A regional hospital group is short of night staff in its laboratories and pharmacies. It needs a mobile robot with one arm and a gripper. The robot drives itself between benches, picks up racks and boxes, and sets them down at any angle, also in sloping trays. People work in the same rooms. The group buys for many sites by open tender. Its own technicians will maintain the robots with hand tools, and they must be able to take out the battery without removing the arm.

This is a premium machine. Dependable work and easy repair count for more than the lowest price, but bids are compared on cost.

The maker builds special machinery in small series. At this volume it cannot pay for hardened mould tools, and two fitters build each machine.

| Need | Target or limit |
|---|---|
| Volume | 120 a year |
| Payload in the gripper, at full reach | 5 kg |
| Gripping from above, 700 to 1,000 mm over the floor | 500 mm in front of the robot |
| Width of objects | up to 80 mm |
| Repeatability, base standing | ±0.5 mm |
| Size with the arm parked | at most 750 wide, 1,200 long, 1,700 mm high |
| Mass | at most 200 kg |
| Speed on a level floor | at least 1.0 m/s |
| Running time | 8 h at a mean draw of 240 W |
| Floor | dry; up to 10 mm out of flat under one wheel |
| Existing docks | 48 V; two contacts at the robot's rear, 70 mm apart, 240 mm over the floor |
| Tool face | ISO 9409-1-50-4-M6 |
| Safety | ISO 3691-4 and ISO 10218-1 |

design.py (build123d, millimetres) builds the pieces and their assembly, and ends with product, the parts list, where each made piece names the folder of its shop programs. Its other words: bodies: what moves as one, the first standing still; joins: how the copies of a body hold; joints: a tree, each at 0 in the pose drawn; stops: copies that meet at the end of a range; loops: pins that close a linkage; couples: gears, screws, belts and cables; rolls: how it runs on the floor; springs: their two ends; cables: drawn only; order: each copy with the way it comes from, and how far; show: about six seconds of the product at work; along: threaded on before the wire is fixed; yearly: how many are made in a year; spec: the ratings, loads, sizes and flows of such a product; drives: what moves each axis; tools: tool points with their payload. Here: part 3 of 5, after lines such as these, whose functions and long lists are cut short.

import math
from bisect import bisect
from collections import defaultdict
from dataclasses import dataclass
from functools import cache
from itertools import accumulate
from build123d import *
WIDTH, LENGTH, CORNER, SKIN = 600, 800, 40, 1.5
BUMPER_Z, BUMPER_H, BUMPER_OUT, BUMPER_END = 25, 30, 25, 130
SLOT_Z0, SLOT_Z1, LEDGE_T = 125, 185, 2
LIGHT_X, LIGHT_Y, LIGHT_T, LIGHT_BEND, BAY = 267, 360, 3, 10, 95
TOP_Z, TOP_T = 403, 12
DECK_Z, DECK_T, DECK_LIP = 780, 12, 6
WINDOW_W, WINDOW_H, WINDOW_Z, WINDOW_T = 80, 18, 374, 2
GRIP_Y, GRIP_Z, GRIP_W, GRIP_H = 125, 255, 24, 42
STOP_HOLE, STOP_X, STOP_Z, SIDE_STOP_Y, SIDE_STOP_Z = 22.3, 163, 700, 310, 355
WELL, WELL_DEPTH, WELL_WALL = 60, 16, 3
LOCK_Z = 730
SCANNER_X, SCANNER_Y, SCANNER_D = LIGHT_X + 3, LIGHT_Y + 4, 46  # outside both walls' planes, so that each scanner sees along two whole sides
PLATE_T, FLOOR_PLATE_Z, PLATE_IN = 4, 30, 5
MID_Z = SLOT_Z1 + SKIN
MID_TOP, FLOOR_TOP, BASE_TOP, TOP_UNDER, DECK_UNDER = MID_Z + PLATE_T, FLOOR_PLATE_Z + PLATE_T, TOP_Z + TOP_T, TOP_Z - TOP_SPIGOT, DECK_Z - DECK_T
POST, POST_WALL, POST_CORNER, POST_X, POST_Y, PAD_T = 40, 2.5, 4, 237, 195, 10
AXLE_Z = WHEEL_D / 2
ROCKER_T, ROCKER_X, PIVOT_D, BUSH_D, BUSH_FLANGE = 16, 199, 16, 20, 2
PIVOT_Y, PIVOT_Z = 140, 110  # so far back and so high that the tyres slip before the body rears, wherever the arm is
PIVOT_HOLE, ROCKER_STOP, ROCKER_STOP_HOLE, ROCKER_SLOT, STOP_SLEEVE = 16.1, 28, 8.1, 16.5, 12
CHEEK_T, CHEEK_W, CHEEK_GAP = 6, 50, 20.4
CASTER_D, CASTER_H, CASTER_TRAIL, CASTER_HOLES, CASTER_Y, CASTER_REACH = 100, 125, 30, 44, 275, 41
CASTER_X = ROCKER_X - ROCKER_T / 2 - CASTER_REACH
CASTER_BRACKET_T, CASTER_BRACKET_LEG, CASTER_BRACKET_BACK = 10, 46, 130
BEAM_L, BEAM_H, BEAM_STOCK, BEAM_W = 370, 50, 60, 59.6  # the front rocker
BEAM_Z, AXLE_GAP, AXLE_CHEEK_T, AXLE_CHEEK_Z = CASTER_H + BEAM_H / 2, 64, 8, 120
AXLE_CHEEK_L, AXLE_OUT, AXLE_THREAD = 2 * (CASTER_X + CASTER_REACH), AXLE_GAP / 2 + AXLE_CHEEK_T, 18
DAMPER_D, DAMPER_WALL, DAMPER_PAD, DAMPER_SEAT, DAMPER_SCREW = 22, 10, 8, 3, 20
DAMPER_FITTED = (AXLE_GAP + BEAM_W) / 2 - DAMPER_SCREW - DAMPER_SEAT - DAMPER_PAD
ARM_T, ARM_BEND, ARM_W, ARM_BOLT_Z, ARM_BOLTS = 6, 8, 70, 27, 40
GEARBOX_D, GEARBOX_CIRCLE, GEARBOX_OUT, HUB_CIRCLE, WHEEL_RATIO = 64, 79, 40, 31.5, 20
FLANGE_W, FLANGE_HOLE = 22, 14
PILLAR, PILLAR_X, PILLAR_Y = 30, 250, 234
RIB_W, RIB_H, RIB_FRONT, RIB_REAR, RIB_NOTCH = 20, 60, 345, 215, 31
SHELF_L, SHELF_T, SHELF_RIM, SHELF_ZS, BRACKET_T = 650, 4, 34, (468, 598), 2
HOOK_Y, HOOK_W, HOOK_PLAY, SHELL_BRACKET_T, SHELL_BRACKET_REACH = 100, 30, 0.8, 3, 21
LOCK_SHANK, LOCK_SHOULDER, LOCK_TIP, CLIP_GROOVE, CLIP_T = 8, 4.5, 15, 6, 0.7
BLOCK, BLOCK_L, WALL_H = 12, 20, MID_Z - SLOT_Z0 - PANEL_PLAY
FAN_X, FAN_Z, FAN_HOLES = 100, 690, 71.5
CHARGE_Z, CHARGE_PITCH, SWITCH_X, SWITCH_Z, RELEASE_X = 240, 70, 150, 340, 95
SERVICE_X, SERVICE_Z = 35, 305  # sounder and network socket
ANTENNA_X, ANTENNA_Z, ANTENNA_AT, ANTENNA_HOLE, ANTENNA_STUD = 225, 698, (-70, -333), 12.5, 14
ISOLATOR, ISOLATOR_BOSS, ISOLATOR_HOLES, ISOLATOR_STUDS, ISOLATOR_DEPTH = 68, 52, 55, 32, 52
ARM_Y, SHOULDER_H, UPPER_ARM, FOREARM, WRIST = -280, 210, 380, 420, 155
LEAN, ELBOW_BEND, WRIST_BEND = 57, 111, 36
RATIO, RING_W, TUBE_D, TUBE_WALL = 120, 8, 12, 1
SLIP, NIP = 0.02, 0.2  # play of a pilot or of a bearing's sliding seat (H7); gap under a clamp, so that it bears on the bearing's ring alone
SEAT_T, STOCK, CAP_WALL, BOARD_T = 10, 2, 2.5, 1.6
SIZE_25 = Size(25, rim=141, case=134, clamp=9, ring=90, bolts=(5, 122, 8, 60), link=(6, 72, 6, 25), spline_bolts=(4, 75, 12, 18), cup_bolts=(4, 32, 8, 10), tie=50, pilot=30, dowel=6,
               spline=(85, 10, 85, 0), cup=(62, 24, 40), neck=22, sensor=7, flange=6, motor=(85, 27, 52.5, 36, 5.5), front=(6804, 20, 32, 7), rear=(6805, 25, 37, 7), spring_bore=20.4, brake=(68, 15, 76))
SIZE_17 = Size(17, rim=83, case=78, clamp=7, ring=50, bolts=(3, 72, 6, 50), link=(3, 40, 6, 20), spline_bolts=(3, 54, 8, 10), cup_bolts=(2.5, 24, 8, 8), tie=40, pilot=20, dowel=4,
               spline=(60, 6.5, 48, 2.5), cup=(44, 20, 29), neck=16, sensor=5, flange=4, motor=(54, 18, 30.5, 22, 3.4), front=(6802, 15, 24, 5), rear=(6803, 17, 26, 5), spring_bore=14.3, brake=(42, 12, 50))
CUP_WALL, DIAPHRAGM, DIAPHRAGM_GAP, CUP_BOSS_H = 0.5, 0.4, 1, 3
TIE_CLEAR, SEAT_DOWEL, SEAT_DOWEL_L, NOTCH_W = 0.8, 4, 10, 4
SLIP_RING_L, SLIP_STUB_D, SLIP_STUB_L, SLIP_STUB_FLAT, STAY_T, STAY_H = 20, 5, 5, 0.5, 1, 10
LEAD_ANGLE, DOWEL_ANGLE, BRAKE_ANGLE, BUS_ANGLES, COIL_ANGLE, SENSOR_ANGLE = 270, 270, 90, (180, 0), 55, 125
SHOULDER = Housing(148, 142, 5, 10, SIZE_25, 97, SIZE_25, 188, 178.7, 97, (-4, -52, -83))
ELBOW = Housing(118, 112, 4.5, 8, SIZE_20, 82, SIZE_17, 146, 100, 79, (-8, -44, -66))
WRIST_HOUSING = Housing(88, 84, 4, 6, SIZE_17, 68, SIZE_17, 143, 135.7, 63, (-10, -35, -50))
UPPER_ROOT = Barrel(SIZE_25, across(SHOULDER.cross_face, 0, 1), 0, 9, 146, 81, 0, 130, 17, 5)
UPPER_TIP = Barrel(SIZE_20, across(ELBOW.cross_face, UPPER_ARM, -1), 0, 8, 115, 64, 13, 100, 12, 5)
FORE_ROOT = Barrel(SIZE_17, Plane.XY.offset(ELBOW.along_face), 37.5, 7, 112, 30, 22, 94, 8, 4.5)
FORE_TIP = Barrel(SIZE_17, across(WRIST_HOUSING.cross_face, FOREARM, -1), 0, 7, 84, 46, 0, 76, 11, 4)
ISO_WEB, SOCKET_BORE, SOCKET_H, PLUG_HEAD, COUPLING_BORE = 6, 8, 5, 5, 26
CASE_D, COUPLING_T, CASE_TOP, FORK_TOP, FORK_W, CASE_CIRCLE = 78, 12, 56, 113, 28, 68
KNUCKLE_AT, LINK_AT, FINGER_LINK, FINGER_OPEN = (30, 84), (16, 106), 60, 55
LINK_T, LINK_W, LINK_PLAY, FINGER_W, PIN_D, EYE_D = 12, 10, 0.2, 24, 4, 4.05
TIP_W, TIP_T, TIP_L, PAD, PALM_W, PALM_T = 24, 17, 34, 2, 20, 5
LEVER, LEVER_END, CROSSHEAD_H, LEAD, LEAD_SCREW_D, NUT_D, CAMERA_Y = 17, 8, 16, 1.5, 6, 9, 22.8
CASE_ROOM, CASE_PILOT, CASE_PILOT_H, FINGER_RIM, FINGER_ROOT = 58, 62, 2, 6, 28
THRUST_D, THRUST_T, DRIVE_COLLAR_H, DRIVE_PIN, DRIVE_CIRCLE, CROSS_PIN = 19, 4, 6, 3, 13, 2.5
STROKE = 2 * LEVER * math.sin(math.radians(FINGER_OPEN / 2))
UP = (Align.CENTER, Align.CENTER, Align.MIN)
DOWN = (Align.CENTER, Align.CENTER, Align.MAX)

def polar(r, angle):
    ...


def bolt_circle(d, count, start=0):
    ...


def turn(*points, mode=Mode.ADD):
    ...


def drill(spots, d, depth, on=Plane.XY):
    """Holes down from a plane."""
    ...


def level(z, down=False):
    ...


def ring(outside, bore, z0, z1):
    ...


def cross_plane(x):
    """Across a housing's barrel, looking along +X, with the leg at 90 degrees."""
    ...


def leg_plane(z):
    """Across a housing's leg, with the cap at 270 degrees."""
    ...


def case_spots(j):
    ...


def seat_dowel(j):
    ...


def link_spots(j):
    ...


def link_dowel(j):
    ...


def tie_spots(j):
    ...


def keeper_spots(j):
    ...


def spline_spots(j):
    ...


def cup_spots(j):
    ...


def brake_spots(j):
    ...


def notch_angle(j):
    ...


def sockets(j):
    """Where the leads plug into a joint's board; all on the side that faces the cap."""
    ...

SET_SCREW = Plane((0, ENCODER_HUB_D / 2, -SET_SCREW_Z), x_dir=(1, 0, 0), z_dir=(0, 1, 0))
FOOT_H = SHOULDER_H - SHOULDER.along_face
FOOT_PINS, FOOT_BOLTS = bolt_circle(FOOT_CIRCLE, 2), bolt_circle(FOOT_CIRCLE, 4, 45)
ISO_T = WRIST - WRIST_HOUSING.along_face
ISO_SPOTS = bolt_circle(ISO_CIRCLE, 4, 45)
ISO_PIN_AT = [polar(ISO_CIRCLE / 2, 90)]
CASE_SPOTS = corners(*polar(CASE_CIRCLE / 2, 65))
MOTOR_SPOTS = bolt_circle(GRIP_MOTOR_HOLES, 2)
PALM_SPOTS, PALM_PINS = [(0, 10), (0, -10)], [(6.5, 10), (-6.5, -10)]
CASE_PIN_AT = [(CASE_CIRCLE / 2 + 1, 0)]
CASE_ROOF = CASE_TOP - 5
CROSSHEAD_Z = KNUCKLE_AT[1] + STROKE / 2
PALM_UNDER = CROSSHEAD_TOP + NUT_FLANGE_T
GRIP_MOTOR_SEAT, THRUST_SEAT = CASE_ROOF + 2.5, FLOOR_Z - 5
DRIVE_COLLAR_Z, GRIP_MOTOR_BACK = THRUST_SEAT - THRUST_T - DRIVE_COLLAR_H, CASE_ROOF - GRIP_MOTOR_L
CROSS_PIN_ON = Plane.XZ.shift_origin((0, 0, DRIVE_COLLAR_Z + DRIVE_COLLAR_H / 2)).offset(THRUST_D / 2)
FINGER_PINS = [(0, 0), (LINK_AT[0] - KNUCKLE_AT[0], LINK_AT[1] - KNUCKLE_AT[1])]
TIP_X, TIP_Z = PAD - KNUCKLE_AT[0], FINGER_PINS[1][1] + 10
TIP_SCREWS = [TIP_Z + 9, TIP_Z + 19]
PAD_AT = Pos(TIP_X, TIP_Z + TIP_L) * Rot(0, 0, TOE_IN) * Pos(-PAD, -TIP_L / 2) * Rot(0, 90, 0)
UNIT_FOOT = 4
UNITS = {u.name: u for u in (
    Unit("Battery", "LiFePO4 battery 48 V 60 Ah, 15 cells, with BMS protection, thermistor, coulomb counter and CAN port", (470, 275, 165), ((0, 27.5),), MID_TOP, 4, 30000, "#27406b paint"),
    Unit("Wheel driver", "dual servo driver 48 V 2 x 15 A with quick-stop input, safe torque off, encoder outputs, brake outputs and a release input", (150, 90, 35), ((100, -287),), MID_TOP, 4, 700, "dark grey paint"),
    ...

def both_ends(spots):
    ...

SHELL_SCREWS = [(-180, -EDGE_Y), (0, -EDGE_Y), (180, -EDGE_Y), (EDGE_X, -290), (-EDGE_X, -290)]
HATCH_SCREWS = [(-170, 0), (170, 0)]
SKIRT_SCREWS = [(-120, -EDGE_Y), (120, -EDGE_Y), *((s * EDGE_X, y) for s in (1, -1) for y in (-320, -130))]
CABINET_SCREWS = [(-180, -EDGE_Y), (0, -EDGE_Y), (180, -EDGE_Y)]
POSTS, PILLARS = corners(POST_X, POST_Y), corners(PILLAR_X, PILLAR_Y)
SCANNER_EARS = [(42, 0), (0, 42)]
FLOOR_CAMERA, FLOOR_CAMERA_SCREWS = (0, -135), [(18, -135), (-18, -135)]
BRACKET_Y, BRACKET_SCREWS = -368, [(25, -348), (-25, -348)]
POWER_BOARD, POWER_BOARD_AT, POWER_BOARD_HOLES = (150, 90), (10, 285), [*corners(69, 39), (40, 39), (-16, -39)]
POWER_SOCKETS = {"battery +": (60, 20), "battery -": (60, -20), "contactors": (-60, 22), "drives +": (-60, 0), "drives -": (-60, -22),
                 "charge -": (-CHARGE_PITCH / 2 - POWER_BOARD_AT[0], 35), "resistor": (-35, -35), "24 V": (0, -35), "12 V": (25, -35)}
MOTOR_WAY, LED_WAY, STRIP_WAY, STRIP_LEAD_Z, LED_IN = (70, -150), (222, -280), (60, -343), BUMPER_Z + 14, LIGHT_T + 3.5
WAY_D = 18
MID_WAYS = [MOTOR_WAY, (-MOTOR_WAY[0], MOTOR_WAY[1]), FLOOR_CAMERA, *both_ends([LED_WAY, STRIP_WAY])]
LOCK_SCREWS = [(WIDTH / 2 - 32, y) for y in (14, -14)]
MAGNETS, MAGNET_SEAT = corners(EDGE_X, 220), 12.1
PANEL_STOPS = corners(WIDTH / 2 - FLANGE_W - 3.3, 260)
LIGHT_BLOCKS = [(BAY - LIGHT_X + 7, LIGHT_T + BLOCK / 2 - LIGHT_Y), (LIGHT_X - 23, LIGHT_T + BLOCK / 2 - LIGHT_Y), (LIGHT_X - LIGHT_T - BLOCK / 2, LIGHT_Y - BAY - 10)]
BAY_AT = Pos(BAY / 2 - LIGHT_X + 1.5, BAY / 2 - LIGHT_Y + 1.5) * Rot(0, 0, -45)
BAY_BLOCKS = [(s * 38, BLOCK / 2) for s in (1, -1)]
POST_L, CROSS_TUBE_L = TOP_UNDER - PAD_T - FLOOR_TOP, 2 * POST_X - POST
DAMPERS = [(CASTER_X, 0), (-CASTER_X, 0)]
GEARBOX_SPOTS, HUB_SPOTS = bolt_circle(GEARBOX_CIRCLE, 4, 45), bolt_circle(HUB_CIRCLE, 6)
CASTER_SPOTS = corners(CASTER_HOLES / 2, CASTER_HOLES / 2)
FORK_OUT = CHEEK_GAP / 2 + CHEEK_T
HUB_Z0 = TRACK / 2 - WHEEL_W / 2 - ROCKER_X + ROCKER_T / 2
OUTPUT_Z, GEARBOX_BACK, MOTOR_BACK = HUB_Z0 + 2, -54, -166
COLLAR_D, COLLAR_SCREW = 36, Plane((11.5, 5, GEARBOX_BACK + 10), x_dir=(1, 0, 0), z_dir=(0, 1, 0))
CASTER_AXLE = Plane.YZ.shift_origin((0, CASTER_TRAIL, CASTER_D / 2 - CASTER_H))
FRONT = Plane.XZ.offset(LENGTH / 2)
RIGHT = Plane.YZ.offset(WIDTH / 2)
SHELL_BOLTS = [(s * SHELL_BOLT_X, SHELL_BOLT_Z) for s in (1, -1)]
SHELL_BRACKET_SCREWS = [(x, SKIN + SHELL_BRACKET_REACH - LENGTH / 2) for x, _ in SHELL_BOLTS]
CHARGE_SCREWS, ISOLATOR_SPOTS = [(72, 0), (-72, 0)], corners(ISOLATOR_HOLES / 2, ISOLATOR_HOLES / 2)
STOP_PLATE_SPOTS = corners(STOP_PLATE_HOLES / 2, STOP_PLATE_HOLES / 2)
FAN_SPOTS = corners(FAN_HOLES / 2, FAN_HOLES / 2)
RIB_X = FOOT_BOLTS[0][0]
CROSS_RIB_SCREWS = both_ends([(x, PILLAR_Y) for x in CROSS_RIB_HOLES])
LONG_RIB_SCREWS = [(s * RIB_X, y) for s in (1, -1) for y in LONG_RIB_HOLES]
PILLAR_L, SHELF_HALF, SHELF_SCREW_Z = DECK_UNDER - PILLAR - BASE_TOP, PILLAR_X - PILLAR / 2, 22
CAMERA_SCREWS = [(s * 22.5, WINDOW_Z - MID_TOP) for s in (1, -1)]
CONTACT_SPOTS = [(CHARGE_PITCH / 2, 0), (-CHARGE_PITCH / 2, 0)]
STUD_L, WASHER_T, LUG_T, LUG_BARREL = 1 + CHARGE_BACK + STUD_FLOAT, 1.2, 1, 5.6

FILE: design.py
@cache
def make_depth_camera():
    with BuildPart() as p:
        with BuildSketch():
            SlotOverall(90, 25)
        extrude(amount=25)
        drill([(-28, 0), (0, 0), (28, 0)], 9, 1, level(25))
        drill([(x, 0) for x, _ in CAMERA_SCREWS], 3, 5, level(0, down=True))
    return p.part


@cache
def make_floor_camera():
    with BuildPart() as p:
        Box(48, 40, 44, align=UP)
        fillet(p.edges().filter_by(Axis.Z), 4)
        drill([(0, 0)], 20, 4, level(0, down=True))
        drill([(x, 0) for x, _ in FLOOR_CAMERA_SCREWS], 4, 8, level(0, down=True))
    return p.part


@cache
def make_fan():
    with BuildPart() as p:
        with BuildSketch():
            RectangleRounded(80, 80, 4)
            Circle(38, mode=Mode.SUBTRACT)
            Circle(16)
            for angle in (0, 60, 120):
                Rectangle(77, 5, rotation=angle)
        extrude(amount=-25)
        for d in (44, 56, 68):
            add(ring(d + 1.6, d - 1.6, -25, -23.4))
        drill(FAN_SPOTS, 4, 25)
    return p.part


@cache
def make_stop_button():
    with BuildPart() as p:
        turn((0, 22), (22, 21.5), (36, 19), (40, 15), (40, 11), (24, 9), (24, 5), (29, 5), (29, 0), (22, 0), (22, -16), (20, -16), (20, -40), (0, -40))
    return p.part


@cache
def make_reset_button():
    with BuildPart() as p:
        turn((0, 4), (20, 4), (20, 3), (29, 3, 1), (29, 0), (22, 0), (22, -16), (20, -16), (20, -40), (0, -40))
    return p.part


@cache
def make_release_switch():
    with BuildPart() as p:
        turn((0, 6), (29, 6, 1), (29, 0), (22, 0), (22, -16), (20, -16), (20, -40), (0, -40))
        with Locations((0, 0, 6)):
            Box(7, 24, 12, align=UP)
    return p.part


@cache
def make_sounder():
    with BuildPart() as p:
        turn((0, 10), (29, 10, 2), (29, 0), (22, 0), (22, -16), (20, -16), (20, -40), (0, -40))
        drill([(0, 0), *bolt_circle(14, 6)], 3, 4, level(10))
    return p.part


@cache
def make_network_socket():
    with BuildPart() as p:
        turn((0, 4), (29, 4, 1), (29, 0), (22, 0), (22, -16), (20, -16), (20, -40), (0, -40))
        with Locations((0, 0, 4)):
            Box(11.9, 8.4, 15, align=DOWN, mode=Mode.SUBTRACT)  # RJ45
    return p.part


@cache
def make_antenna():
    with BuildPart() as p:
        turn((0, 20), (27, 20, 3), (30, 0), (12, 0), (12, -ANTENNA_STUD, 0.6), (0, -ANTENNA_STUD))
    return p.part


@cache
def make_main_switch():
    """A battery isolator behind the shell, on whose inner face its origin lies."""
    with BuildPart() as p:
        with BuildSketch():
            RectangleRounded(ISOLATOR, ISOLATOR, 6)
        extrude(amount=-34)
        turn((0, 0), (ISOLATOR_BOSS, 0), (ISOLATOR_BOSS, 8, 1), (0, 8))
        with Locations((0, 0, 8)):
            Box(12, 46, 14, align=UP)
        with Locations(*bolt_circle(ISOLATOR_STUDS, 2)):
            Cylinder(4, ISOLATOR_DEPTH, align=DOWN)
        drill(ISOLATOR_SPOTS, 4, 12)
    return p.part


CLIP_Z = -SKIN - 0.2 - CLIP_T


@cache
def make_panel_lock():
    """Captive in its panel behind a clip: unscrewed, it draws the panel off its magnets, and its key is the handle."""
    with BuildPart() as p:
        turn((0, 3), (22, 3, 1), (22, 0), (LOCK_SHANK, 0), (LOCK_SHANK, CLIP_Z + CLIP_T + 0.04), (CLIP_GROOVE, CLIP_Z + CLIP_T + 0.04), (CLIP_GROOVE, CLIP_Z), (LOCK_SHANK, CLIP_Z),
             (LOCK_SHANK, -LOCK_SHOULDER), (6, -LOCK_SHOULDER), (6, -LOCK_TIP, 0.6), (0, -LOCK_TIP))
        with Locations((0, 0, 3)):
            Box(2, 12, 1.8, align=DOWN, mode=Mode.SUBTRACT)
    return p.part


@cache
def make_grommet():
    with BuildPart() as p:
        turn((WAY_D - 4, 1.5, 0.5), (WAY_D + 4, 1.5, 0.5), (WAY_D + 4, 0), (WAY_D + 0.5, 0), (WAY_D + 0.5, -PLATE_T, 0.8), (WAY_D - 4, -PLATE_T, 0.5))
    return p.part


@cache
def make_magnet():
    with BuildPart() as p:
        Cylinder(6, 3, align=UP)
    return p.part


# ================================================================ where each copy lies, what it moves with, and when it goes in
# Screws without a lock nut go in with medium threadlocker, but for those of covers.
places, bodies, joins, order = defaultdict(list), defaultdict(list, base=[]), [], []
joints, couples, drives, stops, loops, springs = [], [], [], [], [], []
HERE, FLIP, HALF_TURN = Location(), Rot(0, 180, 0), Rot(0, 0, 180)
X, Y, Z = Vector(1, 0, 0), Vector(0, 1, 0), Vector(0, 0, 1)


def xyz(v):
    return [round(c, 4) for c in v]


def point(frame, x=0, y=0, z=0):
    return xyz((frame * Pos(x, y, z)).position)


def way(frame, x=0, y=0, z=1):
    return (frame * Pos(x, y, z)).position - frame.position


def copy(piece, at, body="base"):
    places[piece].append(at)
    bodies[body].append(name := f"{piece}-{len(places[piece])}")
    return name


def put(what, side=None, travel=30):
    step = {"put": [what] if isinstance(what, str) else list(what)}
    return step if side is None else {**step, "from": xyz(side), "travel": travel}


def group(name, *steps):
    order.append({"group": name, "steps": list(steps)})
    return "@" + name


def join(how, first, *others):
    joins.extend([first, other, how] for other in others)


def screws(d, length, frame, spots, z=0, body="base", kind="cap", under=False):
    """The step that drives screws into a face at z of a frame, from above it or from under it."""
    name = {"cap": "Screw", "button": "Button screw", "sunk": "Countersunk screw"}[kind]
    return put([copy(f"{name} M{d}x{length}", frame * Pos(x, y, z) * (FLIP if under else HERE), body) for x, y in spots], way(frame, z=-1 if under else 1), length + 4)


def hinge(name, on, moves, at, axis, **more):
    joints.append({"name": name, "type": "hinge", "on": on, "moves": moves, "at": at, "axis": xyz(axis), **more})

# ---------------------------------------------------------------- chassis: MIG welded in a jig; it is jacked under its posts
floor_plate = copy("Floor plate", Pos(0, 0, FLOOR_PLATE_Z))
mid_plate = copy("Mid plate", Pos(0, 0, MID_Z))
posts = [copy("Chassis post", Pos(x, y, FLOOR_TOP)) for x, y in POSTS]
post_pads = [copy("Post pad", Pos(x, y, TOP_UNDER - PAD_T)) for x, y in POSTS]
cross_tubes = [copy("Cross tube", Pos(-CROSS_TUBE_L / 2, y, MID_TOP + POST / 2) * Rot(0, 90, 0)) for y in (POST_Y, -POST_Y)]
PIVOTS = {"right rocker": Pos(ROCKER_X, PIVOT_Y, PIVOT_Z) * Plane.YZ.location, "left rocker": Pos(-ROCKER_X, PIVOT_Y, PIVOT_Z) * Plane.YZ.location}
cheeks = {name: [copy("Cheek", at * Pos(0, 0, z)) for z in (CHEEK_GAP / 2, -FORK_OUT)] for name, at in PIVOTS.items()}
all_cheeks = [c for pair in cheeks.values() for c in pair]
caster_brackets = [copy("Caster bracket", Pos(s * (CASTER_X + CASTER_REACH + CASTER_BRACKET_T / 2), -CASTER_Y, 0) * Plane.YZ.location) for s in (1, -1)]
BEAM_AT = Pos(0, -CASTER_Y, BEAM_Z) * Plane.XZ.location
axle_cheeks = [copy("Front axle cheek", BEAM_AT * Pos(0, 0, AXLE_GAP / 2)), copy("Rear axle cheek", BEAM_AT * Pos(0, 0, -AXLE_OUT))]
join("weld", floor_plate, *posts, *all_cheeks, *caster_brackets)
join("weld", mid_plate, *posts, *all_cheeks, *caster_brackets, *axle_cheeks, *cross_tubes)  # the axle cheeks by stitches on their outer sides
for bracket in caster_brackets:
    join("weld", bracket, *axle_cheeks)
for k, (post, pad) in enumerate(zip(posts, post_pads)):
    join("weld", post, pad, cross_tubes[k // 2])
main = [put(floor_plate), put(posts, Z), put(all_cheeks, Z), put(caster_brackets, Z), put(axle_cheeks, Z, 70), put(mid_plate, Z, 240), put(cross_tubes, Z, 230), put(post_pads, Z)]


# ---------------------------------------------------------------- running gear
def caster(name, at, body):
    """A swivel caster whose plate lies under at. The wheel trails toward the rear."""
    upright = Pos(at.position)
    plate, fork, wheel = copy("Caster plate", at, body), copy("Caster fork", upright, name + " fork"), copy("Caster wheel", upright * CASTER_AXLE.location, name + " wheel")
    hinge(name + " swivel", body, name + " fork", point(at, z=-14), Z)
    hinge(name + " wheel", name + " fork", name + " wheel", point(upright * CASTER_AXLE.location), X)
    rolling.append([name + " wheel", wheel])
    return [plate, fork, wheel]


def rear_caster(name, at, body):
    """A caster on its angle, which is screwed to a side rocker."""
    built = group(name, put(copy("Caster arm", at, body)), put(caster(name, at, body), -Z), screws(6, 10, at, CASTER_SPOTS, -3, body, "button", under=True))
    return put(built, -Z, 175), screws(8, 20, at * Plane.YZ.location, [(s * ARM_BOLTS / 2, ARM_BOLT_Z) for s in (1, -1)], CASTER_REACH - ARM_T, body, under=True)


def front_rocker(name):
    """Bushes the beam, loads its dampers, pins it between its cheeks, tensions the dampers and adds both casters."""
    beam, far, pad_z = copy("Front rocker", BEAM_AT, name), BEAM_AT * FLIP * Pos(0, 0, AXLE_OUT), -AXLE_GAP / 2
    bushes = [copy("Pivot bush", BEAM_AT * side * Pos(0, 0, BEAM_W / 2), name) for side in (HERE, FLIP)]
    join("press", beam, *bushes)
    pair = lambda piece, z: [copy(piece, BEAM_AT * Pos(x, y, z), name) for x, y in DAMPERS]
    pads, coils, discs = pair("Damper pad", pad_z), pair("Damper spring", pad_z + DAMPER_PAD), pair("Damper seat", pad_z + DAMPER_PAD + DAMPER_FITTED)
    springs.extend({"copy": coil, "from": [name, point(at)], "to": [name, point(at, z=DAMPER_FITTED)]} for coil, at in zip(coils, places["Damper spring"]))
    swing = round(math.degrees(math.asin((MID_Z - BEAM_Z) / math.hypot(BEAM_L / 2, BEAM_H / 2)) - math.atan2(BEAM_H, BEAM_L)) - 0.005, 2)
    hinge(name, "base", name, point(BEAM_AT), Y, range=[-swing, swing], holds_by=[pads[0], axle_cheeks[1]])
    stops.extend({"joint": name, "at": a, "between": [beam, mid_plate]} for a in (-swing, swing))
    built = group(name, put(beam), put(bushes[0], -Y, 15), put(bushes[1], Y, 15), put(discs, Y, 50), put(coils, Y, 50), put(pads, Y, 15))
    steps = [{**put(built), "path": [[0, 0, -60], [0, -170, 0]]}, put(copy("Axle bolt", BEAM_AT), -Y, 105), put(copy("Washer M12", far), Y, 22), put(copy("Lock nut M12", far * Pos(0, 0, 2.5)), Y, 20),
             put(pair("Set screw M10x20", BEAM_W / 2), -Y, 35)]
    for side, (x, _) in zip(("right", "left"), DAMPERS):
        at = Pos(x, -CASTER_Y, CASTER_H)
        steps += [put(caster(f"{side} front caster", at, name), -Z, 130), screws(6, 16, at, CASTER_SPOTS, -3, name, "button", under=True)]
    return steps


def pivot(name, outward):
    """Bushes a rocker; gives its first steps, and those that pin it between its cheeks."""
    at = PIVOTS[name]
    rocker = copy("Side rocker", at, name)
    bushes = [copy("Pivot bush", at * side * Pos(0, 0, ROCKER_T / 2), name) for side in (HERE, FLIP)]
    join("press", rocker, *bushes)
    pin_at = at * (HERE if outward > 0 else FLIP)
    far, axis = pin_at * FLIP * Pos(0, 0, FORK_OUT), way(pin_at)
    stop = screws(8, 45, pin_at, [(0, ROCKER_STOP)], FORK_OUT)
    sleeve, swing = copy("Stop sleeve", at * Pos(0, ROCKER_STOP)), round(math.degrees((ROCKER_SLOT - STOP_SLEEVE) / 2 / ROCKER_STOP), 1)
    hinge(name, "base", name, point(at), way(at), range=[-swing, swing], holds_by="load")  # the floor sets it
    stops.extend({"joint": name, "at": a, "between": [rocker, sleeve]} for a in (-swing, swing))
    return [put(rocker), put(bushes[0], way(at), 15), put(bushes[1], -way(at), 15), put(sleeve, way(at), 22)], [
        put(copy("Pivot pin", pin_at), axis, 56), put(copy("Washer M12", far), -axis, 24), put(copy("Lock nut M12", far * Pos(0, 0, 2.5)), -axis, 22),
        stop, put(copy("Lock nut M8", far * Pos(0, ROCKER_STOP, 0)), -axis, 18)]


# The body stands on three points, the rockers' pivots, so all six wheels bear on a twisted floor. Its centre of mass stays inside them wherever the arm holds its load,
# and the front rocker's dampers add to that margin.
rolling = []
for side, s in (("right", 1), ("left", -1)):
    rocker, wheel, shaft = f"{side} rocker", f"{side} wheel", f"{side} motor"
    bushed, pinned = pivot(rocker, -s)
    main += [{**put(group(rocker, *bushed)), "path": [[0, 0, 6], [0, 480, 0]]}, *pinned]
    axle = Pos(s * (ROCKER_X - ROCKER_T / 2), 0, AXLE_Z) * Plane(origin=(0, 0, 0), x_dir=(0, s, 0), z_dir=(s, 0, 0)).location
    case, output, pinion = copy("Gearbox case", axle, rocker), copy("Gearbox output", axle, wheel), copy("Gearbox input", axle, shaft)
    motor, motor_shaft = copy("Wheel motor", axle, rocker), copy("Wheel motor shaft", axle, shaft)
    join("clamp", pinion, motor_shaft)
    unit = group(f"{side} drive", put([case, output, pinion]), put([motor, motor_shaft], -X * s, 40), screws(4, 16, axle, bolt_circle(70, 4, 45), GEARBOX_BACK - 7, rocker, under=True),
                 {**screws(4, 16, axle * COLLAR_SCREW.location, [(0, 0)], 0, shaft), "travel": 45})
    main += [{**put(unit), "path": [[-s * 42, 0, 0], [0, 0, 60], [0, 480, 0]]}, screws(4, 22, axle, GEARBOX_SPOTS, ROCKER_T, rocker)]
    hub, tyre = copy("Wheel hub", axle * Pos(0, 0, HUB_Z0), wheel), copy("Tyre", axle * Pos(0, 0, HUB_Z0), wheel)
    join("glue", hub, tyre)
    main += [{**put(group(wheel, put(hub), put(tyre, X * s, 50))), "path": [[s * 4, 0, 0], [0, 0, -160]]}, screws(5, 16, axle, HUB_SPOTS, HUB_Z0 + 11, wheel)]
    hinge(wheel, rocker, wheel, point(axle, z=10), X)
    hinge(shaft, rocker, shaft, point(axle, z=GEARBOX_BACK), X)
    couples.append({"follows": shaft, "drive": wheel, "ratio": WHEEL_RATIO, "between": [pinion, output], "unit": True})
    drives.append({"joint": wheel, "by": [motor, motor_shaft], "rated": 11, "peak": 30, "speed": 900, "brake": True})
    rolling.append([wheel, tyre])
    main += rear_caster(f"{side} rear caster", Pos(s * CASTER_X, CASTER_Y, CASTER_H) * Rot(0, 0, 90 - 90 * s), rocker)
main += front_rocker("front rocker")


# ---------------------------------------------------------------- electrics of the base
def mount_units(z):
    steps = []
    for u in UNITS.values():
        if u.z == z:
            steps += [put([copy(u.name, Pos(x, y, z)) for x, y in u.spots], Z, 220 if z == MID_TOP else 60), screws(u.thread, 8, HERE, u.screws, z + UNIT_FOOT)]
    return steps


def antenna(at, wall):
    return [put(copy("Antenna", at), way(at), 20), put(copy("Antenna nut", at * Pos(0, 0, -wall) * FLIP), -way(at), 20)]


grommets = [copy("Grommet", Pos(x, y, MID_TOP)) for x, y in MID_WAYS]
join("press", mid_plate, *grommets)
main += [put(grommets, Z, 10), put(copy("Floor camera", Pos(*FLOOR_CAMERA, FLOOR_TOP)), -Y, 300), screws(4, 10, HERE, FLOOR_CAMERA_SCREWS, FLOOR_PLATE_Z, kind="button", under=True), *mount_units(MID_TOP)]
board_at = Pos(*POWER_BOARD_AT, MID_TOP)
main += [put([copy("Standoff M3x10", board_at * Pos(x, y)) for x, y in POWER_BOARD_HOLES], Z), put(copy("Power board", board_at * Pos(0, 0, 10)), Z), screws(3, 6, board_at, POWER_BOARD_HOLES, 10 + BOARD_T)]
FRONT_FACE, RIGHT_FACE, ENDS = FRONT.location, RIGHT.location, (HERE, HALF_TURN)
camera_at = Pos(0, BRACKET_Y, WINDOW_Z) * Plane.XZ.location
seeing = group("depth camera", put(copy("Camera bracket", Pos(0, 0, MID_TOP))), put(copy("Depth camera", camera_at), -Y), screws(3, 6, camera_at, [(x, 0) for x, _ in CAMERA_SCREWS], -BRACKET_T, under=True))
main += [put(seeing, Z), screws(4, 6, HERE, BRACKET_SCREWS, MID_TOP + BRACKET_T), *antenna(Pos(*ANTENNA_AT, MID_Z) * FLIP, PLATE_T)]  # it looks ahead through the light wall


def slot_wall(name, wall, frame, spots, outward):
    """A wall of the scanner slot with its bonded blocks. Its screws are reached through a hatch."""
    blocks = [copy("Wall block", frame * Pos(x, y, MID_Z)) for x, y in spots]
    join("glue", wall, *blocks)
    return [put(group(name, put(wall), put(blocks, Z)), outward.normalized(), 120), screws(4, 12, frame, spots, MID_TOP)]


for k, end in enumerate(ENDS):
    lights = [copy("LED strip 360", end * Pos(45, LED_IN - LIGHT_Y, MID_Z)), copy("LED strip 540", end * Pos(LIGHT_X - LED_IN, -50, MID_Z) * Rot(0, 0, 90))]
    wall = copy("Light wall", end * Pos(0, 0, MID_Z - WALL_H))
    bay = copy("Bay wall", end * BAY_AT * Pos(0, 0, MID_Z - WALL_H / 2) * Plane.XZ.location)
    join("glue", mid_plate, *lights)
    main += [put(lights[0], way(end, 0, -1, 0), 60), put(lights[1], way(end, 1, 0, 0), 50), *slot_wall(f"bay wall {k + 1}", bay, end * BAY_AT, BAY_BLOCKS, way(end, -1, -1, 0)),
             *slot_wall(f"light wall {k + 1}", wall, end, LIGHT_BLOCKS, way(end, 1, -1, 0))]


# ---------------------------------------------------------------- shells, hatches, skirts and bumpers
def panel_switch(piece, at, wall=SKIN):
    return [put(copy(piece, at), way(at), 55), put(copy("Switch nut", at * Pos(0, 0, -wall) * FLIP), -way(at), 50)]


def side_stop(shell, end):
    at = end * RIGHT_FACE * Pos(-SIDE_STOP_Y, SIDE_STOP_Z)
    well = copy("Stop well", at)
    join("glue", shell, well)
    return [put(well, way(at)), *panel_switch("Stop button", at * Pos(0, 0, -WELL_DEPTH), WELL_WALL)]


front_shell, rear_shell = copy("Front shell", HERE), copy("Rear shell", HALF_TURN)
window = copy("Camera window", FRONT_FACE * Pos(0, WINDOW_Z, -SKIN - WINDOW_T))
join("glue", front_shell, window)
REAR_FACE = HALF_TURN * FRONT_FACE
charge_at, isolator_at = REAR_FACE * Pos(0, CHARGE_Z, -SKIN), REAR_FACE * Pos(-SWITCH_X, SWITCH_Z, -SKIN)
stud_ends = charge_at * Pos(0, 0, 1 - STUD_L) * FLIP
shells = [group("front shell", put(front_shell), put(window, Y), *side_stop(front_shell, HERE)),
          group("rear shell", put(rear_shell), *side_stop(rear_shell, HALF_TURN), put(copy("Main switch", isolator_at), -Y), screws(4, 10, isolator_at, ISOLATOR_SPOTS, SKIN, kind="button"),
                *panel_switch("Reset button", REAR_FACE * Pos(SWITCH_X, SWITCH_Z)), *panel_switch("Release switch", REAR_FACE * Pos(RELEASE_X, SWITCH_Z)),
                *panel_switch("Sounder", REAR_FACE * Pos(-SERVICE_X, SERVICE_Z)), *panel_switch("Network socket", REAR_FACE * Pos(SERVICE_X, SERVICE_Z)),
                put(copy("Charge block", charge_at), -Y), screws(4, 12, charge_at, CHARGE_SCREWS, SKIN, kind="button"), put([copy("Nut M4", charge_at * Pos(x, y, -4) * FLIP) for x, y in CHARGE_SCREWS], -Y),
                put([copy("Charge contact", charge_at * Pos(x, y, 1)) for x, y in CONTACT_SPOTS], Y),
                *(put([copy(piece, stud_ends * Pos(x, y, z)) for x, y in CONTACT_SPOTS], -Y) for piece, z in (("Contact washer", 0), ("Cable lug", WASHER_T), ("Spring washer", WASHER_T + LUG_T))),
                screws(5, 12, stud_ends, CONTACT_SPOTS, 2 * WASHER_T + LUG_T))]
for k, end in enumerate(ENDS):
    at = end * Pos(WIDTH / 2, 0, 0) * Rot(0, 0, 90)
    hatch, grips = copy("Hatch", at), [copy("Hatch grip", end * RIGHT_FACE * Pos(s * GRIP_Y, GRIP_Z)) for s in (1, -1)]
    hooks = [copy("Hatch hook", at * Pos(s * HOOK_Y, SKIN, MID_TOP + HOOK_PLAY)) for s in (1, -1)]
    join("weld", hatch, *hooks)  # spot welds
    join("glue", hatch, *grips)
    scanner_at = end * Pos(-SCANNER_X, -SCANNER_Y, MID_TOP)
    main += [put(shells[k], way(end, 0, -1, 0), 200), screws(4, 6, end, SHELL_SCREWS, SLOT_Z1, kind="button", under=True), put(copy("Scanner", scanner_at), Z, 270), screws(4, 8, scanner_at, SCANNER_EARS, UNIT_FOOT),
             put(group(f"hatch {k + 1}", put(hatch), put(hooks, way(end, -1, 0, 0)), put(grips, way(end, 1, 0, 0))), way(end, 1, 0, 0), 50), screws(4, 6, at, [(x, FLANGE_HOLE) for x, _ in HATCH_SCREWS], SLOT_Z1, kind="button", under=True)]
for k, end in enumerate(ENDS):
    skirt, ledge = copy("Skirt", end), copy("Ledge", end * Pos(0, 0, SLOT_Z0 - LEDGE_T))
    switch, bumper = copy("Switch strip", end * Pos(0, 0, BUMPER_Z + 7)), copy("Bumper", end * Pos(0, 0, BUMPER_Z))
    join("weld", skirt, ledge)  # TIG stitches inside
    join("glue", skirt, switch, bumper)
    ahead = way(end, 0, -1, 0)
    main += [put(group(f"skirt {k + 1}", put(skirt), put(ledge, Z)), ahead, 420), screws(4, 6, end, SKIRT_SCREWS, FLOOR_PLATE_Z - SKIN, kind="button", under=True), put(switch, ahead, 300), put(bumper, ahead, 300)]

# ---------------------------------------------------------------- cabinet
top_plate = copy("Top plate", Pos(0, 0, TOP_Z))
magnets = [copy("Magnet", Pos(x, y, BASE_TOP - 3)) for x, y in MAGNETS]
panel_stops = [copy("Pin 6x16", Pos(x, y, BASE_TOP - 12)) for x, y in PANEL_STOPS]
join("glue", top_plate, *magnets)
join("press", top_plate, *panel_stops)
frame = group("cabinet frame", put(top_plate), put(magnets, Z), put(panel_stops, Z), put([copy("Pillar", Pos(x, y, BASE_TOP)) for x, y in PILLARS], Z), screws(8, 30, HERE, PILLARS, TOP_UNDER, under=True),
              put([copy("Shell bracket", Pos(x, SKIN - LENGTH / 2, TOP_UNDER)) for x, _ in SHELL_BOLTS], -Z), screws(4, 10, HERE, SHELL_BRACKET_SCREWS, TOP_UNDER - SHELL_BRACKET_T, under=True))
main += [put(frame, Z, 40), screws(10, 25, HERE, POSTS, BASE_TOP), screws(4, 6, FRONT_FACE, SHELL_BOLTS, kind="button")]
for z in SHELF_ZS:
    main += [put(copy("Shelf", Pos(0, 0, z)), Z, DECK_Z - z), *(screws(5, 12, end * Plane.YZ.location, [(s * PILLAR_Y, z + SHELF_SCREW_Z) for s in (1, -1)], SHELF_HALF - SHELF_T, under=True) for end in ENDS), *mount_units(z + SHELF_T)]
stop_at = FRONT_FACE * Pos(STOP_X, STOP_Z)
fans = [REAR_FACE * Pos(x, FAN_Z, -SKIN) for x in (FAN_X, -FAN_X)]
panels = [group("cabinet front", put(copy("Cabinet front", HERE)), put(copy("Stop plate", stop_at), -Y), screws(3, 8, stop_at, STOP_PLATE_SPOTS, SKIN, kind="button"),
                put([copy("Nut M3", stop_at * Pos(x, y, -SKIN) * FLIP) for x, y in STOP_PLATE_SPOTS], Y), *panel_switch("Stop button", stop_at * Pos(0, 0, SKIN), 2 * SKIN)),
          group("cabinet rear", put(copy("Cabinet rear", HALF_TURN)), put([copy("Fan", at) for at in fans], -Y), *(screws(4, 12, at, FAN_SPOTS, SKIN, kind="button") for at in fans),
                *antenna(REAR_FACE * Pos(-ANTENNA_X, ANTENNA_Z), SKIN))]
for panel, end in zip(panels, ENDS):
    main += [put(panel, way(end, 0, -1, 0), 100), screws(4, 10, end, CABINET_SCREWS, BASE_TOP + SKIN)]

# ---------------------------------------------------------------- arm
FOOT_AT = Pos(0, ARM_Y, DECK_Z)
SHOULDER_AT = FOOT_AT * Pos(0, 0, SHOULDER_H) * Rot(180, 0, 0)
UPPER_AT = FOOT_AT * Pos(0, 0, SHOULDER_H) * Rot(-LEAN, 0, 0)
ELBOW_AT = UPPER_AT * Pos(0, 0, UPPER_ARM) * Rot(ELBOW_BEND, 0, 0)
WRIST_AT = ELBOW_AT * Pos(0, 0, FOREARM) * Rot(WRIST_BEND, 0, 0)
TOOL_AT = WRIST_AT * Pos(0, 0, WRIST)
FLANGE_AT = TOOL_AT * Pos(0, 0, -ISO_T)

# Rated torque is the motor's through the reducer, or the average that the reducer bears, whichever is less. The drivers' current limit sets the peak.
MOTOR_TORQUE, REDUCER_AVERAGE, EFFICIENCY = {25: (1.45, 4.1), 20: (0.8, 2.4), 17: (0.3, 0.9)}, {25: 140, 20: 64, 17: 51}, 0.75
RATINGS = {k: (min(int(MOTOR_TORQUE[k][0] * RATIO * EFFICIENCY), REDUCER_AVERAGE[k]), peak, speed) for k, peak, speed in ((25, 190, 180), (20, 100, 225), (17, 45, 225))}
VOLTS, WOUND_FOR = 48, {25: 3800, 20: 4700, 17: 4700}
TORQUE_CONSTANT = {k: math.sqrt(3) / 2 * VOLTS / (rpm * math.pi / 30) for k, rpm in WOUND_FOR.items()}  # Nm an ampere, with sine currents
PEAK_AMPS = {k: math.ceil(peak / (RATIO + 1) / EFFICIENCY / TORQUE_CONSTANT[k]) for k, (_, peak, _) in RATINGS.items()}
seats = {}


def actuator(name, j, at, fixed, turning, parent, axis, span, clocked):
    """One joint, a closed and wired unit. fixed is the body of its housing, turning that of its output flange, and clocked the frame of the link that is pinned to this.
    Gives the steps that put it into its housing."""
    spinning, out = f"{name} rotor", way(at)
    own = lambda piece, body, place=HERE: copy(f"{piece} {j.name}", (clocked if body == turning else at) * place, body)
    rings = lambda bearing, z, body: [copy(f"Bearing {bearing[0]} inner", at * Pos(0, 0, z), spinning), copy(f"Bearing {bearing[0]} outer", at * Pos(0, 0, z), body)]
    housing, stator, shaft, rotor = own("Motor housing", fixed), own("Stator", fixed), own("Rotor shaft", spinning), own("Rotor", spinning)
    rear, front = rings(j.rear, j.z_wall - j.rear[3], fixed), rings(j.front, j.z_spline, turning)
    brake = [own("Brake body", fixed), own("Brake disc", spinning)]
    bush, motor_ring = (copy(piece, at * Pos(0, 0, j.z_motor_ring), spinning) for piece in ("Tube bush", "Motor encoder ring"))
    hub_at = at * Pos(0, 0, j.z_output_ring)
    sensor, shaft_seal, cup, wave = own("Torque sensor", fixed), own("Shaft seal", fixed), own("Flexspline", fixed), own("Wave generator", spinning)
    flange, spline, tube, case = own("Output flange", turning), own("Circular spline", turning), own("Hollow shaft", turning), own("Output housing", fixed)
    rollers = [own("Roller bearing inner", turning), own("Roller bearing outer", fixed)]
    clamp, lip = own("Outer clamp", fixed), own("Lip seal", fixed)
    dowel = copy(f"Long diamond pin {j.dowel}", clocked * Pos(*link_dowel(j)[0], 1 - j.clamp - NIP) * Rot(0, 0, DOWEL_ANGLE), turning)
    seat_pin = copy(f"Pin {SEAT_DOWEL}x{SEAT_DOWEL_L}", at * Pos(*seat_dowel(j)[0], j.z_motor - 0.5 - SEAT_DOWEL_L), fixed)
    join("glue", housing, stator, rear[1])
    join("glue", shaft, rotor, motor_ring)
    join("glue", tube, flange)
    join("press", shaft, rear[0], front[0], brake[1], wave, bush)  # brake hub and wave generator are shrunk on warm
    for hole, part in ((flange, rollers[0]), (flange, dowel), (case, rollers[1]), (sensor, shaft_seal), (clamp, lip), (bodies[fixed][0], seat_pin)):
        join("press", hole, part)
    spun = group(f"{name} rotor", put(shaft), put(rotor, out, 65), put(rear, -out, 35), put(bush, -out, 12))
    cupped = group(f"{name} cup", put(sensor), put(shaft_seal, out, 10), put(own("Friction shim", fixed), out, 10), put(cup, out, 10),
                   screws(j.cup_bolts[0], j.cup_bolts[3], at, cup_spots(j), j.z_sensor + CUP_BOSS_H, fixed))
    output = group(f"{name} output", put(flange), put(tube, -out, 30), put(spline, -out, 110), screws(j.spline_bolts[0], j.spline_bolts[3], clocked, spline_spots(j), j.z_spline_back, turning, under=True),
                   put(rollers, out, 25), put(case, -out, 125), put(dowel, out, 25), put(own("Inner clamp", turning), out, 20), screws(3, 8, clocked, keeper_spots(j), 3 - j.clamp, turning))
    standoffs = [copy(f"Standoff M3x{j.brake[1] + 2}", at * Pos(x, y, j.z_back - 3) * FLIP, fixed) for x, y in brake_spots(j)]
    steps = [put(housing), put(stator, out, 35), put(spun, out, 70), put(brake, -out, 25), put(standoffs, -out, 25), put(motor_ring, -out, 12),
             put(cupped, out, 50), put(wave, out, 25), put(front, out, 15), put(own("Bearing spring", turning, Pos(0, 0, j.z_spline + j.front[3])), out, 10), put(output, out, 115),
             put(group(f"{name} clamp", put(clamp), put(lip, out, 10)), out, 15), screws(3, j.tie, at, tie_spots(j), j.z_tie, fixed),
             put(own("Driver board", fixed, Pos(0, 0, j.z_board) * FLIP), -out, 12), put(copy("Output encoder ring", hub_at, turning), -out, 12),
             put(copy("Set screw M3x4", hub_at * SET_SCREW.location, turning), way(at, 0, 1, 0), 8)]
    if turning == "tool":  # the one joint that turns more than half a turn each way
        end, (post, *others) = at * Pos(0, 0, j.z_end), brake_spots(j)
        slip_ring, stay_z = [copy("Slip ring", end, turning), copy("Slip ring stub", end, fixed)], j.z_plugs - STAY_H - STAY_T
        join("glue", tube, slip_ring[0])
        steps += [screws(3, 6, at, others, j.z_plugs, fixed, under=True), put(copy(f"Standoff M3x{STAY_H}", at * Pos(*post, j.z_plugs) * FLIP, fixed), -out, 12),
                  put(slip_ring, -out, 25), put(copy("Slip ring stay", at * Pos(0, 0, stay_z), fixed), -out, 10), screws(3, 6, at, [post], stay_z, fixed, under=True)]
    else:
        liner = own("Cable liner", turning)
        join("glue", tube, liner)
        steps += [screws(3, 6, at, brake_spots(j), j.z_plugs, fixed, under=True), put(liner, out, 130)]
    hinge(name, parent, turning if parent == fixed else fixed, point(at, z=-j.clamp - 3), axis, range=span)
    hinge(spinning, fixed, spinning, point(at, z=j.z_wall - 3), axis if parent == fixed else -axis)
    couples.append({"follows": spinning, "drive": name, "ratio": RATIO + 1, "between": [wave, spline if parent == fixed else cup], "unit": True})
    rated, peak, speed = RATINGS[j.name]
    drives.append({"joint": name, "by": [stator, rotor], "rated": rated, "peak": peak, "speed": speed, "brake": True})
    seats[name] = (j, at, fixed, turning)
    return [put(seat_pin, out, 70), put(group(name, *steps), out, 135), screws(j.bolts[0], j.bolts[3], at, case_spots(j), -1.2 - j.bolts[0], fixed)]


def double_joint(h, piece, at, body, cross, along):
    """A housing with both its joints."""
    return [put(copy(piece, at, body)), *actuator(cross[0], h.cross, at * cross_plane(h.cross_face).location, body, *cross[1:]), *actuator(along[0], h.along, at * leg_plane(h.along_face).location, body, *along[1:])]


def link_screws(b, at, body):
    return screws(b.size.link[0], b.size.link[3], at * b.frame.location, link_spots(b.size), b.plate - STOCK, body)


def link_cap(piece, b, at, body):
    seat = at * b.seat
    return [put(copy(piece, seat, body), way(seat), 30), screws(3, 10, seat, bolt_circle(b.lug_circle, 2, 90), 3, body)]


def housing_cap(piece, h, at, body):
    cap, gasket = copy(piece, at, body), copy(piece + " gasket", at, body)
    join("glue", cap, gasket)
    return [put(group(piece.lower(), put(cap), put(gasket, way(at, 1, 0, 0), 80)), way(at, -1, 0, 0), 100), screws(3, 10, at * cross_plane(h.lug[0]).location, [(h.lug[1], 0), (-h.lug[1], 0)], -3, body, under=True)]


# The ranges are the joints' own; the controller keeps arm and tool off the deck and the cabinet, and the tool under 2 m/s.
shoulder = group("shoulder", *double_joint(SHOULDER, "Shoulder housing", SHOULDER_AT, "shoulder", ("J2", "upper arm", "shoulder", X, [LEAN - 130, LEAN + 130], UPPER_AT * UPPER_ROOT.frame.location),
                                           ("J1", "base", "base", Z, [-178, 178], FOOT_AT * level(FOOT_H, down=True).location)))
elbow_steps = double_joint(ELBOW, "Elbow housing", ELBOW_AT, "elbow", ("J3", "upper arm", "upper arm", X, [-135 - ELBOW_BEND, 135 - ELBOW_BEND], UPPER_AT * UPPER_TIP.frame.location),
                           ("J4", "forearm", "elbow", way(ELBOW_AT), [-178, 178], ELBOW_AT * FORE_ROOT.frame.location))
roll_ring = copy("Roll ring", ELBOW_AT * Pos(0, 0, ELBOW.leg_end), "elbow")
join("glue", "Elbow housing-1", roll_ring)
elbow = group("elbow", elbow_steps[0], put(roll_ring, way(ELBOW_AT)), *elbow_steps[1:])
wrist = group("wrist", *double_joint(WRIST_HOUSING, "Wrist housing", WRIST_AT, "wrist", ("J5", "forearm", "forearm", X, [-128 - WRIST_BEND, 128 - WRIST_BEND], ELBOW_AT * FORE_TIP.frame.location),
                                     ("J6", "tool", "wrist", way(WRIST_AT), [-360, 360], FLANGE_AT)))

deck, foot = copy("Deck", Pos(0, 0, DECK_UNDER)), copy("Arm foot", FOOT_AT)
foot_pins = [copy("Pin 6x20", FOOT_AT * Pos(*FOOT_PINS[0], -10)), copy("Diamond pin 6", FOOT_AT * Pos(*FOOT_PINS[1]) * FLIP)]
join("press", foot, *foot_pins)
footed = group("shoulder on foot", put(foot), put(foot_pins, -Z), put(shoulder, Z, 20), screws(6, 25, FOOT_AT, link_spots(SIZE_25), FOOT_H - 8, under=True))
cross_ribs = [copy("Cross rib", Pos(0, s * PILLAR_Y, DECK_UNDER - PILLAR / 2) * Plane.YZ.location) for s in (1, -1)]
long_ribs = [copy("Long rib", Pos(s * RIB_X, 0, DECK_UNDER - RIB_H / 2) * Plane.XZ.location) for s in (1, -1)]
decked = group("deck", put(deck), put(cross_ribs, -Z), screws(5, 35, HERE, CROSS_RIB_SCREWS, DECK_UNDER - PILLAR, under=True), put(long_ribs, -Z, 40), screws(5, 65, HERE, LONG_RIB_SCREWS, DECK_UNDER - RIB_H, under=True),
               put(footed, Z, 25), screws(8, 85, FOOT_AT, FOOT_BOLTS, -DECK_T - RIB_H, under=True),
               put([copy("Lock bracket", end * Pos(WIDTH / 2 - LOCK_SHOULDER, 0, DECK_UNDER)) for end in ENDS], -Z), screws(4, 12, HERE, both_ends(LOCK_SCREWS), DECK_UNDER - ARM_T, under=True))
main += [put(decked, Z, 80), screws(8, 60, HERE, PILLARS, DECK_Z, kind="sunk"),
         put(copy("Upper arm", UPPER_AT, "upper arm"), X, 40), link_screws(UPPER_ROOT, UPPER_AT, "upper arm"), put(elbow, -X, 40), link_screws(UPPER_TIP, UPPER_AT, "upper arm"),
         put(copy("Forearm", ELBOW_AT, "forearm"), way(ELBOW_AT), 55), link_screws(FORE_ROOT, ELBOW_AT, "forearm"), put(wrist, -X, 40), link_screws(FORE_TIP, ELBOW_AT, "forearm")]
tool_flange, ahead = copy("Tool flange", FLANGE_AT, "tool"), way(TOOL_AT)
tool_socket, tool_plug = (copy(piece, FLANGE_AT * Pos(0, 0, ISO_WEB), "tool") for piece in ("Tool socket", "Tool plug"))
join("glue", tool_flange, tool_socket)
join("press", tool_socket, tool_plug)
main += [put(tool_flange, ahead), screws(3, 20, FLANGE_AT, link_spots(SIZE_17), ISO_WEB, "tool"), put(tool_socket, ahead, 15)]

# ---------------------------------------------------------------- gripper
coupling, tool_pin = copy("Coupling", TOOL_AT, "tool"), copy("Diamond pin 6", TOOL_AT * Pos(*ISO_PIN_AT[0]) * Rot(0, 0, 90) * FLIP, "tool")
case_pin = copy("Diamond pin 4", TOOL_AT * Pos(*CASE_PIN_AT[0], COUPLING_T), "tool")
palm_pins = [copy("Pin 3x10", TOOL_AT * Pos(*PALM_PINS[0], FORK_TOP - 6), "tool"), copy("Diamond pin 3", TOOL_AT * Plane((*PALM_PINS[1], FORK_TOP), x_dir=(*PALM_PINS[0], 0)).location, "tool")]
case, camera = copy("Gripper case", TOOL_AT, "tool"), copy("Wrist camera", TOOL_AT * Pos(0, CAMERA_Y), "tool")
lead_screw, lead_nut, collar = copy("Lead screw", TOOL_AT, "lead screw"), copy("Lead nut", TOOL_AT, "crosshead"), copy("Drive collar", TOOL_AT, "lead screw")

cross_pin_at = TOOL_AT * CROSS_PIN_ON.location
cross_pin = copy("Cross pin", cross_pin_at * Pos(0, 0, -THRUST_D / 2 - 8), "lead screw")
grip_motor = [copy("Gripper motor", TOOL_AT, "tool"), copy("Gripper motor output", TOOL_AT, "lead screw")]
thrust = [copy("Thrust cage", TOOL_AT, "tool"), copy("Thrust washer", TOOL_AT, "lead screw")]
screw_bush, tip_bush = copy("Spindle bush", TOOL_AT * Pos(0, 0, THRUST_SEAT + 0.5), "tool"), copy("Tip bush", TOOL_AT * Pos(0, 0, PALM_UNDER + 0.3), "tool")
tool_board = copy("Tool board", TOOL_AT * Pos(0, 0, GRIP_MOTOR_BACK), "tool")
crosshead = copy("Crosshead", TOOL_AT * Pos(0, 0, CROSSHEAD_Z) * Plane.XZ.location, "crosshead")
join("press", coupling, tool_pin, case_pin)
join("press", case, screw_bush, *palm_pins)
join("press", cross_pin, collar, lead_screw)
join("glue", case, camera)
join("glue", grip_motor[0], tool_board)
join("press", crosshead, lead_nut)
sliding, linking = [put(crosshead), put(lead_nut, ahead, 20)], []
for side, mirror_turn in (("right", HERE), ("left", HALF_TURN)):
    plane = TOOL_AT * mirror_turn * Plane.XZ.location
    axis, swung = -way(plane), Rot(0, 0, -FINGER_OPEN)
    root, inner = plane * Pos(*KNUCKLE_AT), plane * Pos(*LINK_AT)
    finger_at = root * Pos(*polar(FINGER_LINK, 90 - FINGER_OPEN))
    knuckle, link, finger = copy("Knuckle", root * swung, f"{side} knuckle"), copy("Finger link", inner * swung, f"{side} link"), copy("Finger", finger_at, f"{side} finger")
    tip, pad = copy("Finger tip", finger_at, f"{side} finger"), copy("Finger pad", finger_at * PAD_AT, f"{side} finger")
    root_pins = [copy("Pin 4x28", at * Pos(0, 0, -FORK_W / 2), "tool") for at in (root, inner)]
    finger_pins = [copy("Pin 4x24", finger_at * Pos(x, y, -FINGER_W / 2), f"{side} finger") for x, y in FINGER_PINS]
    join("press", case, *root_pins)
    join("press", finger, *finger_pins)
    join("glue", tip, pad)
    outward = way(plane, 1, 0, 0)
    tipped = group(f"{side} finger", put(finger), put(tip, -outward, 25), screws(3, 14, finger_at * Plane.YZ.location, [(y, 0) for y in TIP_SCREWS], TIP_X + TIP_T + 7, f"{side} finger"), put(pad, -outward, 10))
    linking += [put(knuckle, outward, 40), put(link, ahead, 30), put(root_pins, axis, 35), put(tipped, ahead, 50), put(finger_pins, axis, 30)]
    hinge(f"{side} knuckle", "tool", f"{side} knuckle", point(root), axis)
    hinge(f"{side} finger", f"{side} knuckle", f"{side} finger", point(finger_at), axis)
    hinge(f"{side} link", "tool", f"{side} link", point(inner), axis)
    loops += [{"between": [f"{side} finger", f"{side} link"], "at": point(finger_at, *FINGER_PINS[1]), "axis": xyz(axis)},
              {"type": "slot", "between": ["crosshead", f"{side} knuckle"], "at": point(root, *polar(LEVER, 180 - FINGER_OPEN / 2)), "axis": xyz(axis), "along": xyz(outward)}]
palm = copy("Palm", TOOL_AT, "tool")
join("press", palm, tip_bush)
spindle = group("lead screw", put(lead_screw), put(collar, -ahead, 10), put(cross_pin, way(cross_pin_at), 22), put(thrust, ahead, 55))
gripper = group("gripper", put(case), put(screw_bush, -ahead, 60), put(palm_pins, ahead, 10), put(spindle, -ahead, 105), put(grip_motor, -ahead, 55), screws(3, 10, TOOL_AT, MOTOR_SPOTS, CASE_TOP, "tool"),
                put(tool_board, -ahead, 10), put(camera, ahead, 65), put(group("crosshead", *sliding), ahead, 60),
                put(group("palm", put(palm), put(tip_bush, -ahead, 10)), ahead, 25), screws(3, 12, TOOL_AT, PALM_SPOTS, FORK_TOP + PALM_T, "tool", "sunk"), *linking)
joints.append({"name": "grip", "type": "slide", "on": "tool", "moves": "crosshead", "at": point(TOOL_AT, z=CROSSHEAD_Z), "axis": xyz(-ahead), "range": [0, round(STROKE, 2)]})
hinge("lead screw", "tool", "lead screw", point(TOOL_AT, z=CASE_ROOF - 5), ahead)
couples.append({"follows": "lead screw", "drive": "grip", "ratio": 360 / LEAD, "between": [lead_screw, lead_nut], "unit": True})
stops += [{"joint": "grip", "at": 0, "between": [lead_nut, palm]}, {"joint": "grip", "at": round(STROKE, 2), "between": [crosshead, case]}]
drives.append({"joint": "grip", "by": grip_motor, "rated": 1000, "peak": 1400, "speed": 10})  # 0.66 Nm on the screw make 1000 N, and those 125 N a jaw or more; the driver stops at 0.92 Nm
main += [put(group("coupling", put(coupling), put(tool_pin, -ahead, 20), put(case_pin, ahead, 10)), ahead, 20), screws(6, 14, TOOL_AT, ISO_SPOTS, COUPLING_T - CASE_PILOT_H - 6.2, "tool"),
         put(tool_plug, ahead, 20), put(gripper, ahead, 20), screws(4, 35, TOOL_AT, CASE_SPOTS, COUPLING_T + 25, "tool")]

# ---------------------------------------------------------------- caps and side panels
main += [*housing_cap("Shoulder cap", SHOULDER, SHOULDER_AT, "shoulder"), *housing_cap("Elbow cap", ELBOW, ELBOW_AT, "elbow"), *housing_cap("Wrist cap", WRIST_HOUSING, WRIST_AT, "wrist"),
         *link_cap("Upper arm root cap", UPPER_ROOT, UPPER_AT, "upper arm"), *link_cap("Upper arm tip cap", UPPER_TIP, UPPER_AT, "upper arm"),
         *link_cap("Forearm root cap", FORE_ROOT, ELBOW_AT, "forearm"), *link_cap("Forearm tip cap", FORE_TIP, ELBOW_AT, "forearm")]
for end, pair in zip(ENDS, ((0, 3), (1, 2))):
    panel, outward = copy("Side panel", end * Pos(WIDTH / 2, 0, 0) * Rot(0, 0, 90)), way(end, 1, 0, 0)
    join("magnet", panel, *(magnets[k] for k in pair))
    lock_at = end * RIGHT_FACE * Pos(0, LOCK_Z)
    locked = group(panel.lower(), put(panel), put(copy("Panel lock", lock_at), outward, 20), put(copy("Retaining clip", lock_at * Pos(0, 0, CLIP_Z)), way(lock_at, -1, 0, 0), 15))
    main += [put(locked, outward, 50)]
order += main


# ================================================================ cables
BEND, ARM_BUS, WRIST_BUS, THIN_LEAD = 3.1, 4.2, 3.2, 1.2
PLUG_H = {ARM_BUS: 17.5, WRIST_BUS: 11.5, THIN_LEAD: 7.5}  # socket with its plug in


def cable(d, finish, *stations):
    """A cable through (body, point) stations, with each corner rounded."""
    owners, spots = [s[0] for s in stations], [Vector(s[1]) for s in stations]
    ways = [(b - a).normalized() for a, b in zip(spots, spots[1:])]
    through = [(owners[0], spots[0], ways[0])]
    for owner, spot, before, after in zip(owners[1:], spots[1:], ways, ways[1:]):
        back = BEND * d * math.tan(math.radians(before.get_angle(after)) / 2)
        through += [(owner, spot - before * back, before), (owner, spot + after * back, after)]
    through.append((owners[-1], spots[-1], ways[-1]))
    apart = [t for k, t in enumerate(through) if k == 0 or (t[1] - through[k - 1][1]).length > 0.3]
    return {"d": d, "finish": finish, "through": [[owner, xyz(spot), xyz(toward)] for owner, spot, toward in apart]}


def on(body, frame, *spots):
    return [(body, point(frame, *spot)) for spot in spots]


def wire(d, finish, *spots):
    return cable(d, finish, *on("base", HERE, *spots))


def terminal(unit, x=0, k=0):
    u = UNITS[unit]
    return u.spots[k][0] + x, u.spots[k][1], u.z + u.size[2]


def pad_at(socket):
    x, y = POWER_SOCKETS[socket]
    return POWER_BOARD_AT[0] + x, POWER_BOARD_AT[1] + y, MID_TOP + 10 + BOARD_T + TERMINAL_H


def over(z, *spots):
    """The spots at one height."""
    return [(s[0], s[1], z) for s in spots]


def hop(a, b, z):
    return [a, *over(z, a, b), b]


def drop(a, high, lane, low, *spots):
    """From a terminal in the cabinet to a lane through the shelves and the top plate, down it, and on at a lower height."""
    return [a, *over(high, a, lane), *over(low, lane, *spots)]


def behind_plug(j, d):
    """Where a lead that leaves its plug straight has finished its bend."""
    return j.z_plugs - PLUG_H[d] - BEND * d


def through_joint(name, d, socket, aside=0):
    """From a plug on a joint's board, in a loop, into its hollow shaft and out through its flange."""
    j, at, fixed, turning = seats[name]
    (x, y), loop = sockets(j)[socket], behind_plug(j, d)
    return on(fixed, at, (x, y, j.z_plugs), (x, y, loop), (aside, 0, loop)) + on(turning, at, (aside, 0, j.z_end + 10), (aside, 0, 0))


def board_to_board(h, at, body, d, sockets_used, slack):
    """From the board in a housing's leg to the board in its barrel."""
    (a, b), (u, v) = (sockets(j)[socket] for j, socket in zip((h.along, h.cross), sockets_used))
    z, x = h.along_face + behind_plug(h.along, d) - slack, h.cross_face + behind_plug(h.cross, d) - slack
    return cable(d, HYBRID, *on(body, at, (b, -a, h.along_face + h.along.z_plugs), (b, -a, z), (x, -a, z), (x, u, v), (h.cross_face + h.cross.z_plugs, u, v)))


def joint_leads(name):
    """The motor's leads, and those of brake and torque sensor, which pass outside the board's rim."""
    j, at, fixed, _ = seats[name]
    motor, brake, sensor = (sockets(j)[socket] for socket in ("motor", "brake", "sensor"))
    loop, coil = behind_plug(j, THIN_LEAD), j.z_back - 8
    notch, rim = (polar(j.barrel / 2 + 1, angle) for angle in (notch_angle(j), j.half_step))
    return [cable(j.motor[4] - 0.5, "#d97a1e rubber", *on(fixed, at, (*motor, j.z_stator), (*motor, j.z_board))),
            cable(THIN_LEAD, PLUS, *on(fixed, at, (*polar(j.brake[0] / 2, j.half_step), coil), (*rim, coil), (*rim, loop), (*brake, loop), (*brake, j.z_plugs))),
            cable(THIN_LEAD, SIGNAL, *on(fixed, at, (*notch, j.z_motor), (*notch, loop), (*sensor, loop), (*sensor, j.z_plugs)))]


def slip_ring_leads(d):
    """From the last board to the slip ring's stub, and from its body to the tool socket."""
    j, at, fixed, turning = seats["J6"]
    plug, stub = sockets(j)[OUT], j.z_end - SLIP_STUB_L
    return [cable(d, HYBRID, *on(fixed, at, (*plug, j.z_plugs), (*plug, stub - 3.5 * d), (0, 0, stub - 3.5 * d), (0, 0, stub))),
            cable(d, HYBRID, *on(turning, at, (0, 0, j.z_end + SLIP_RING_L), (0, 0, ISO_WEB - 2.5)))]


PLUS, MINUS, HYBRID, SIGNAL, SAFETY, DATA = "#c0281e rubber", "black rubber", "#26262a rubber", "#8a8d92 rubber", "#e0c020 rubber", "#2e8b57 rubber"
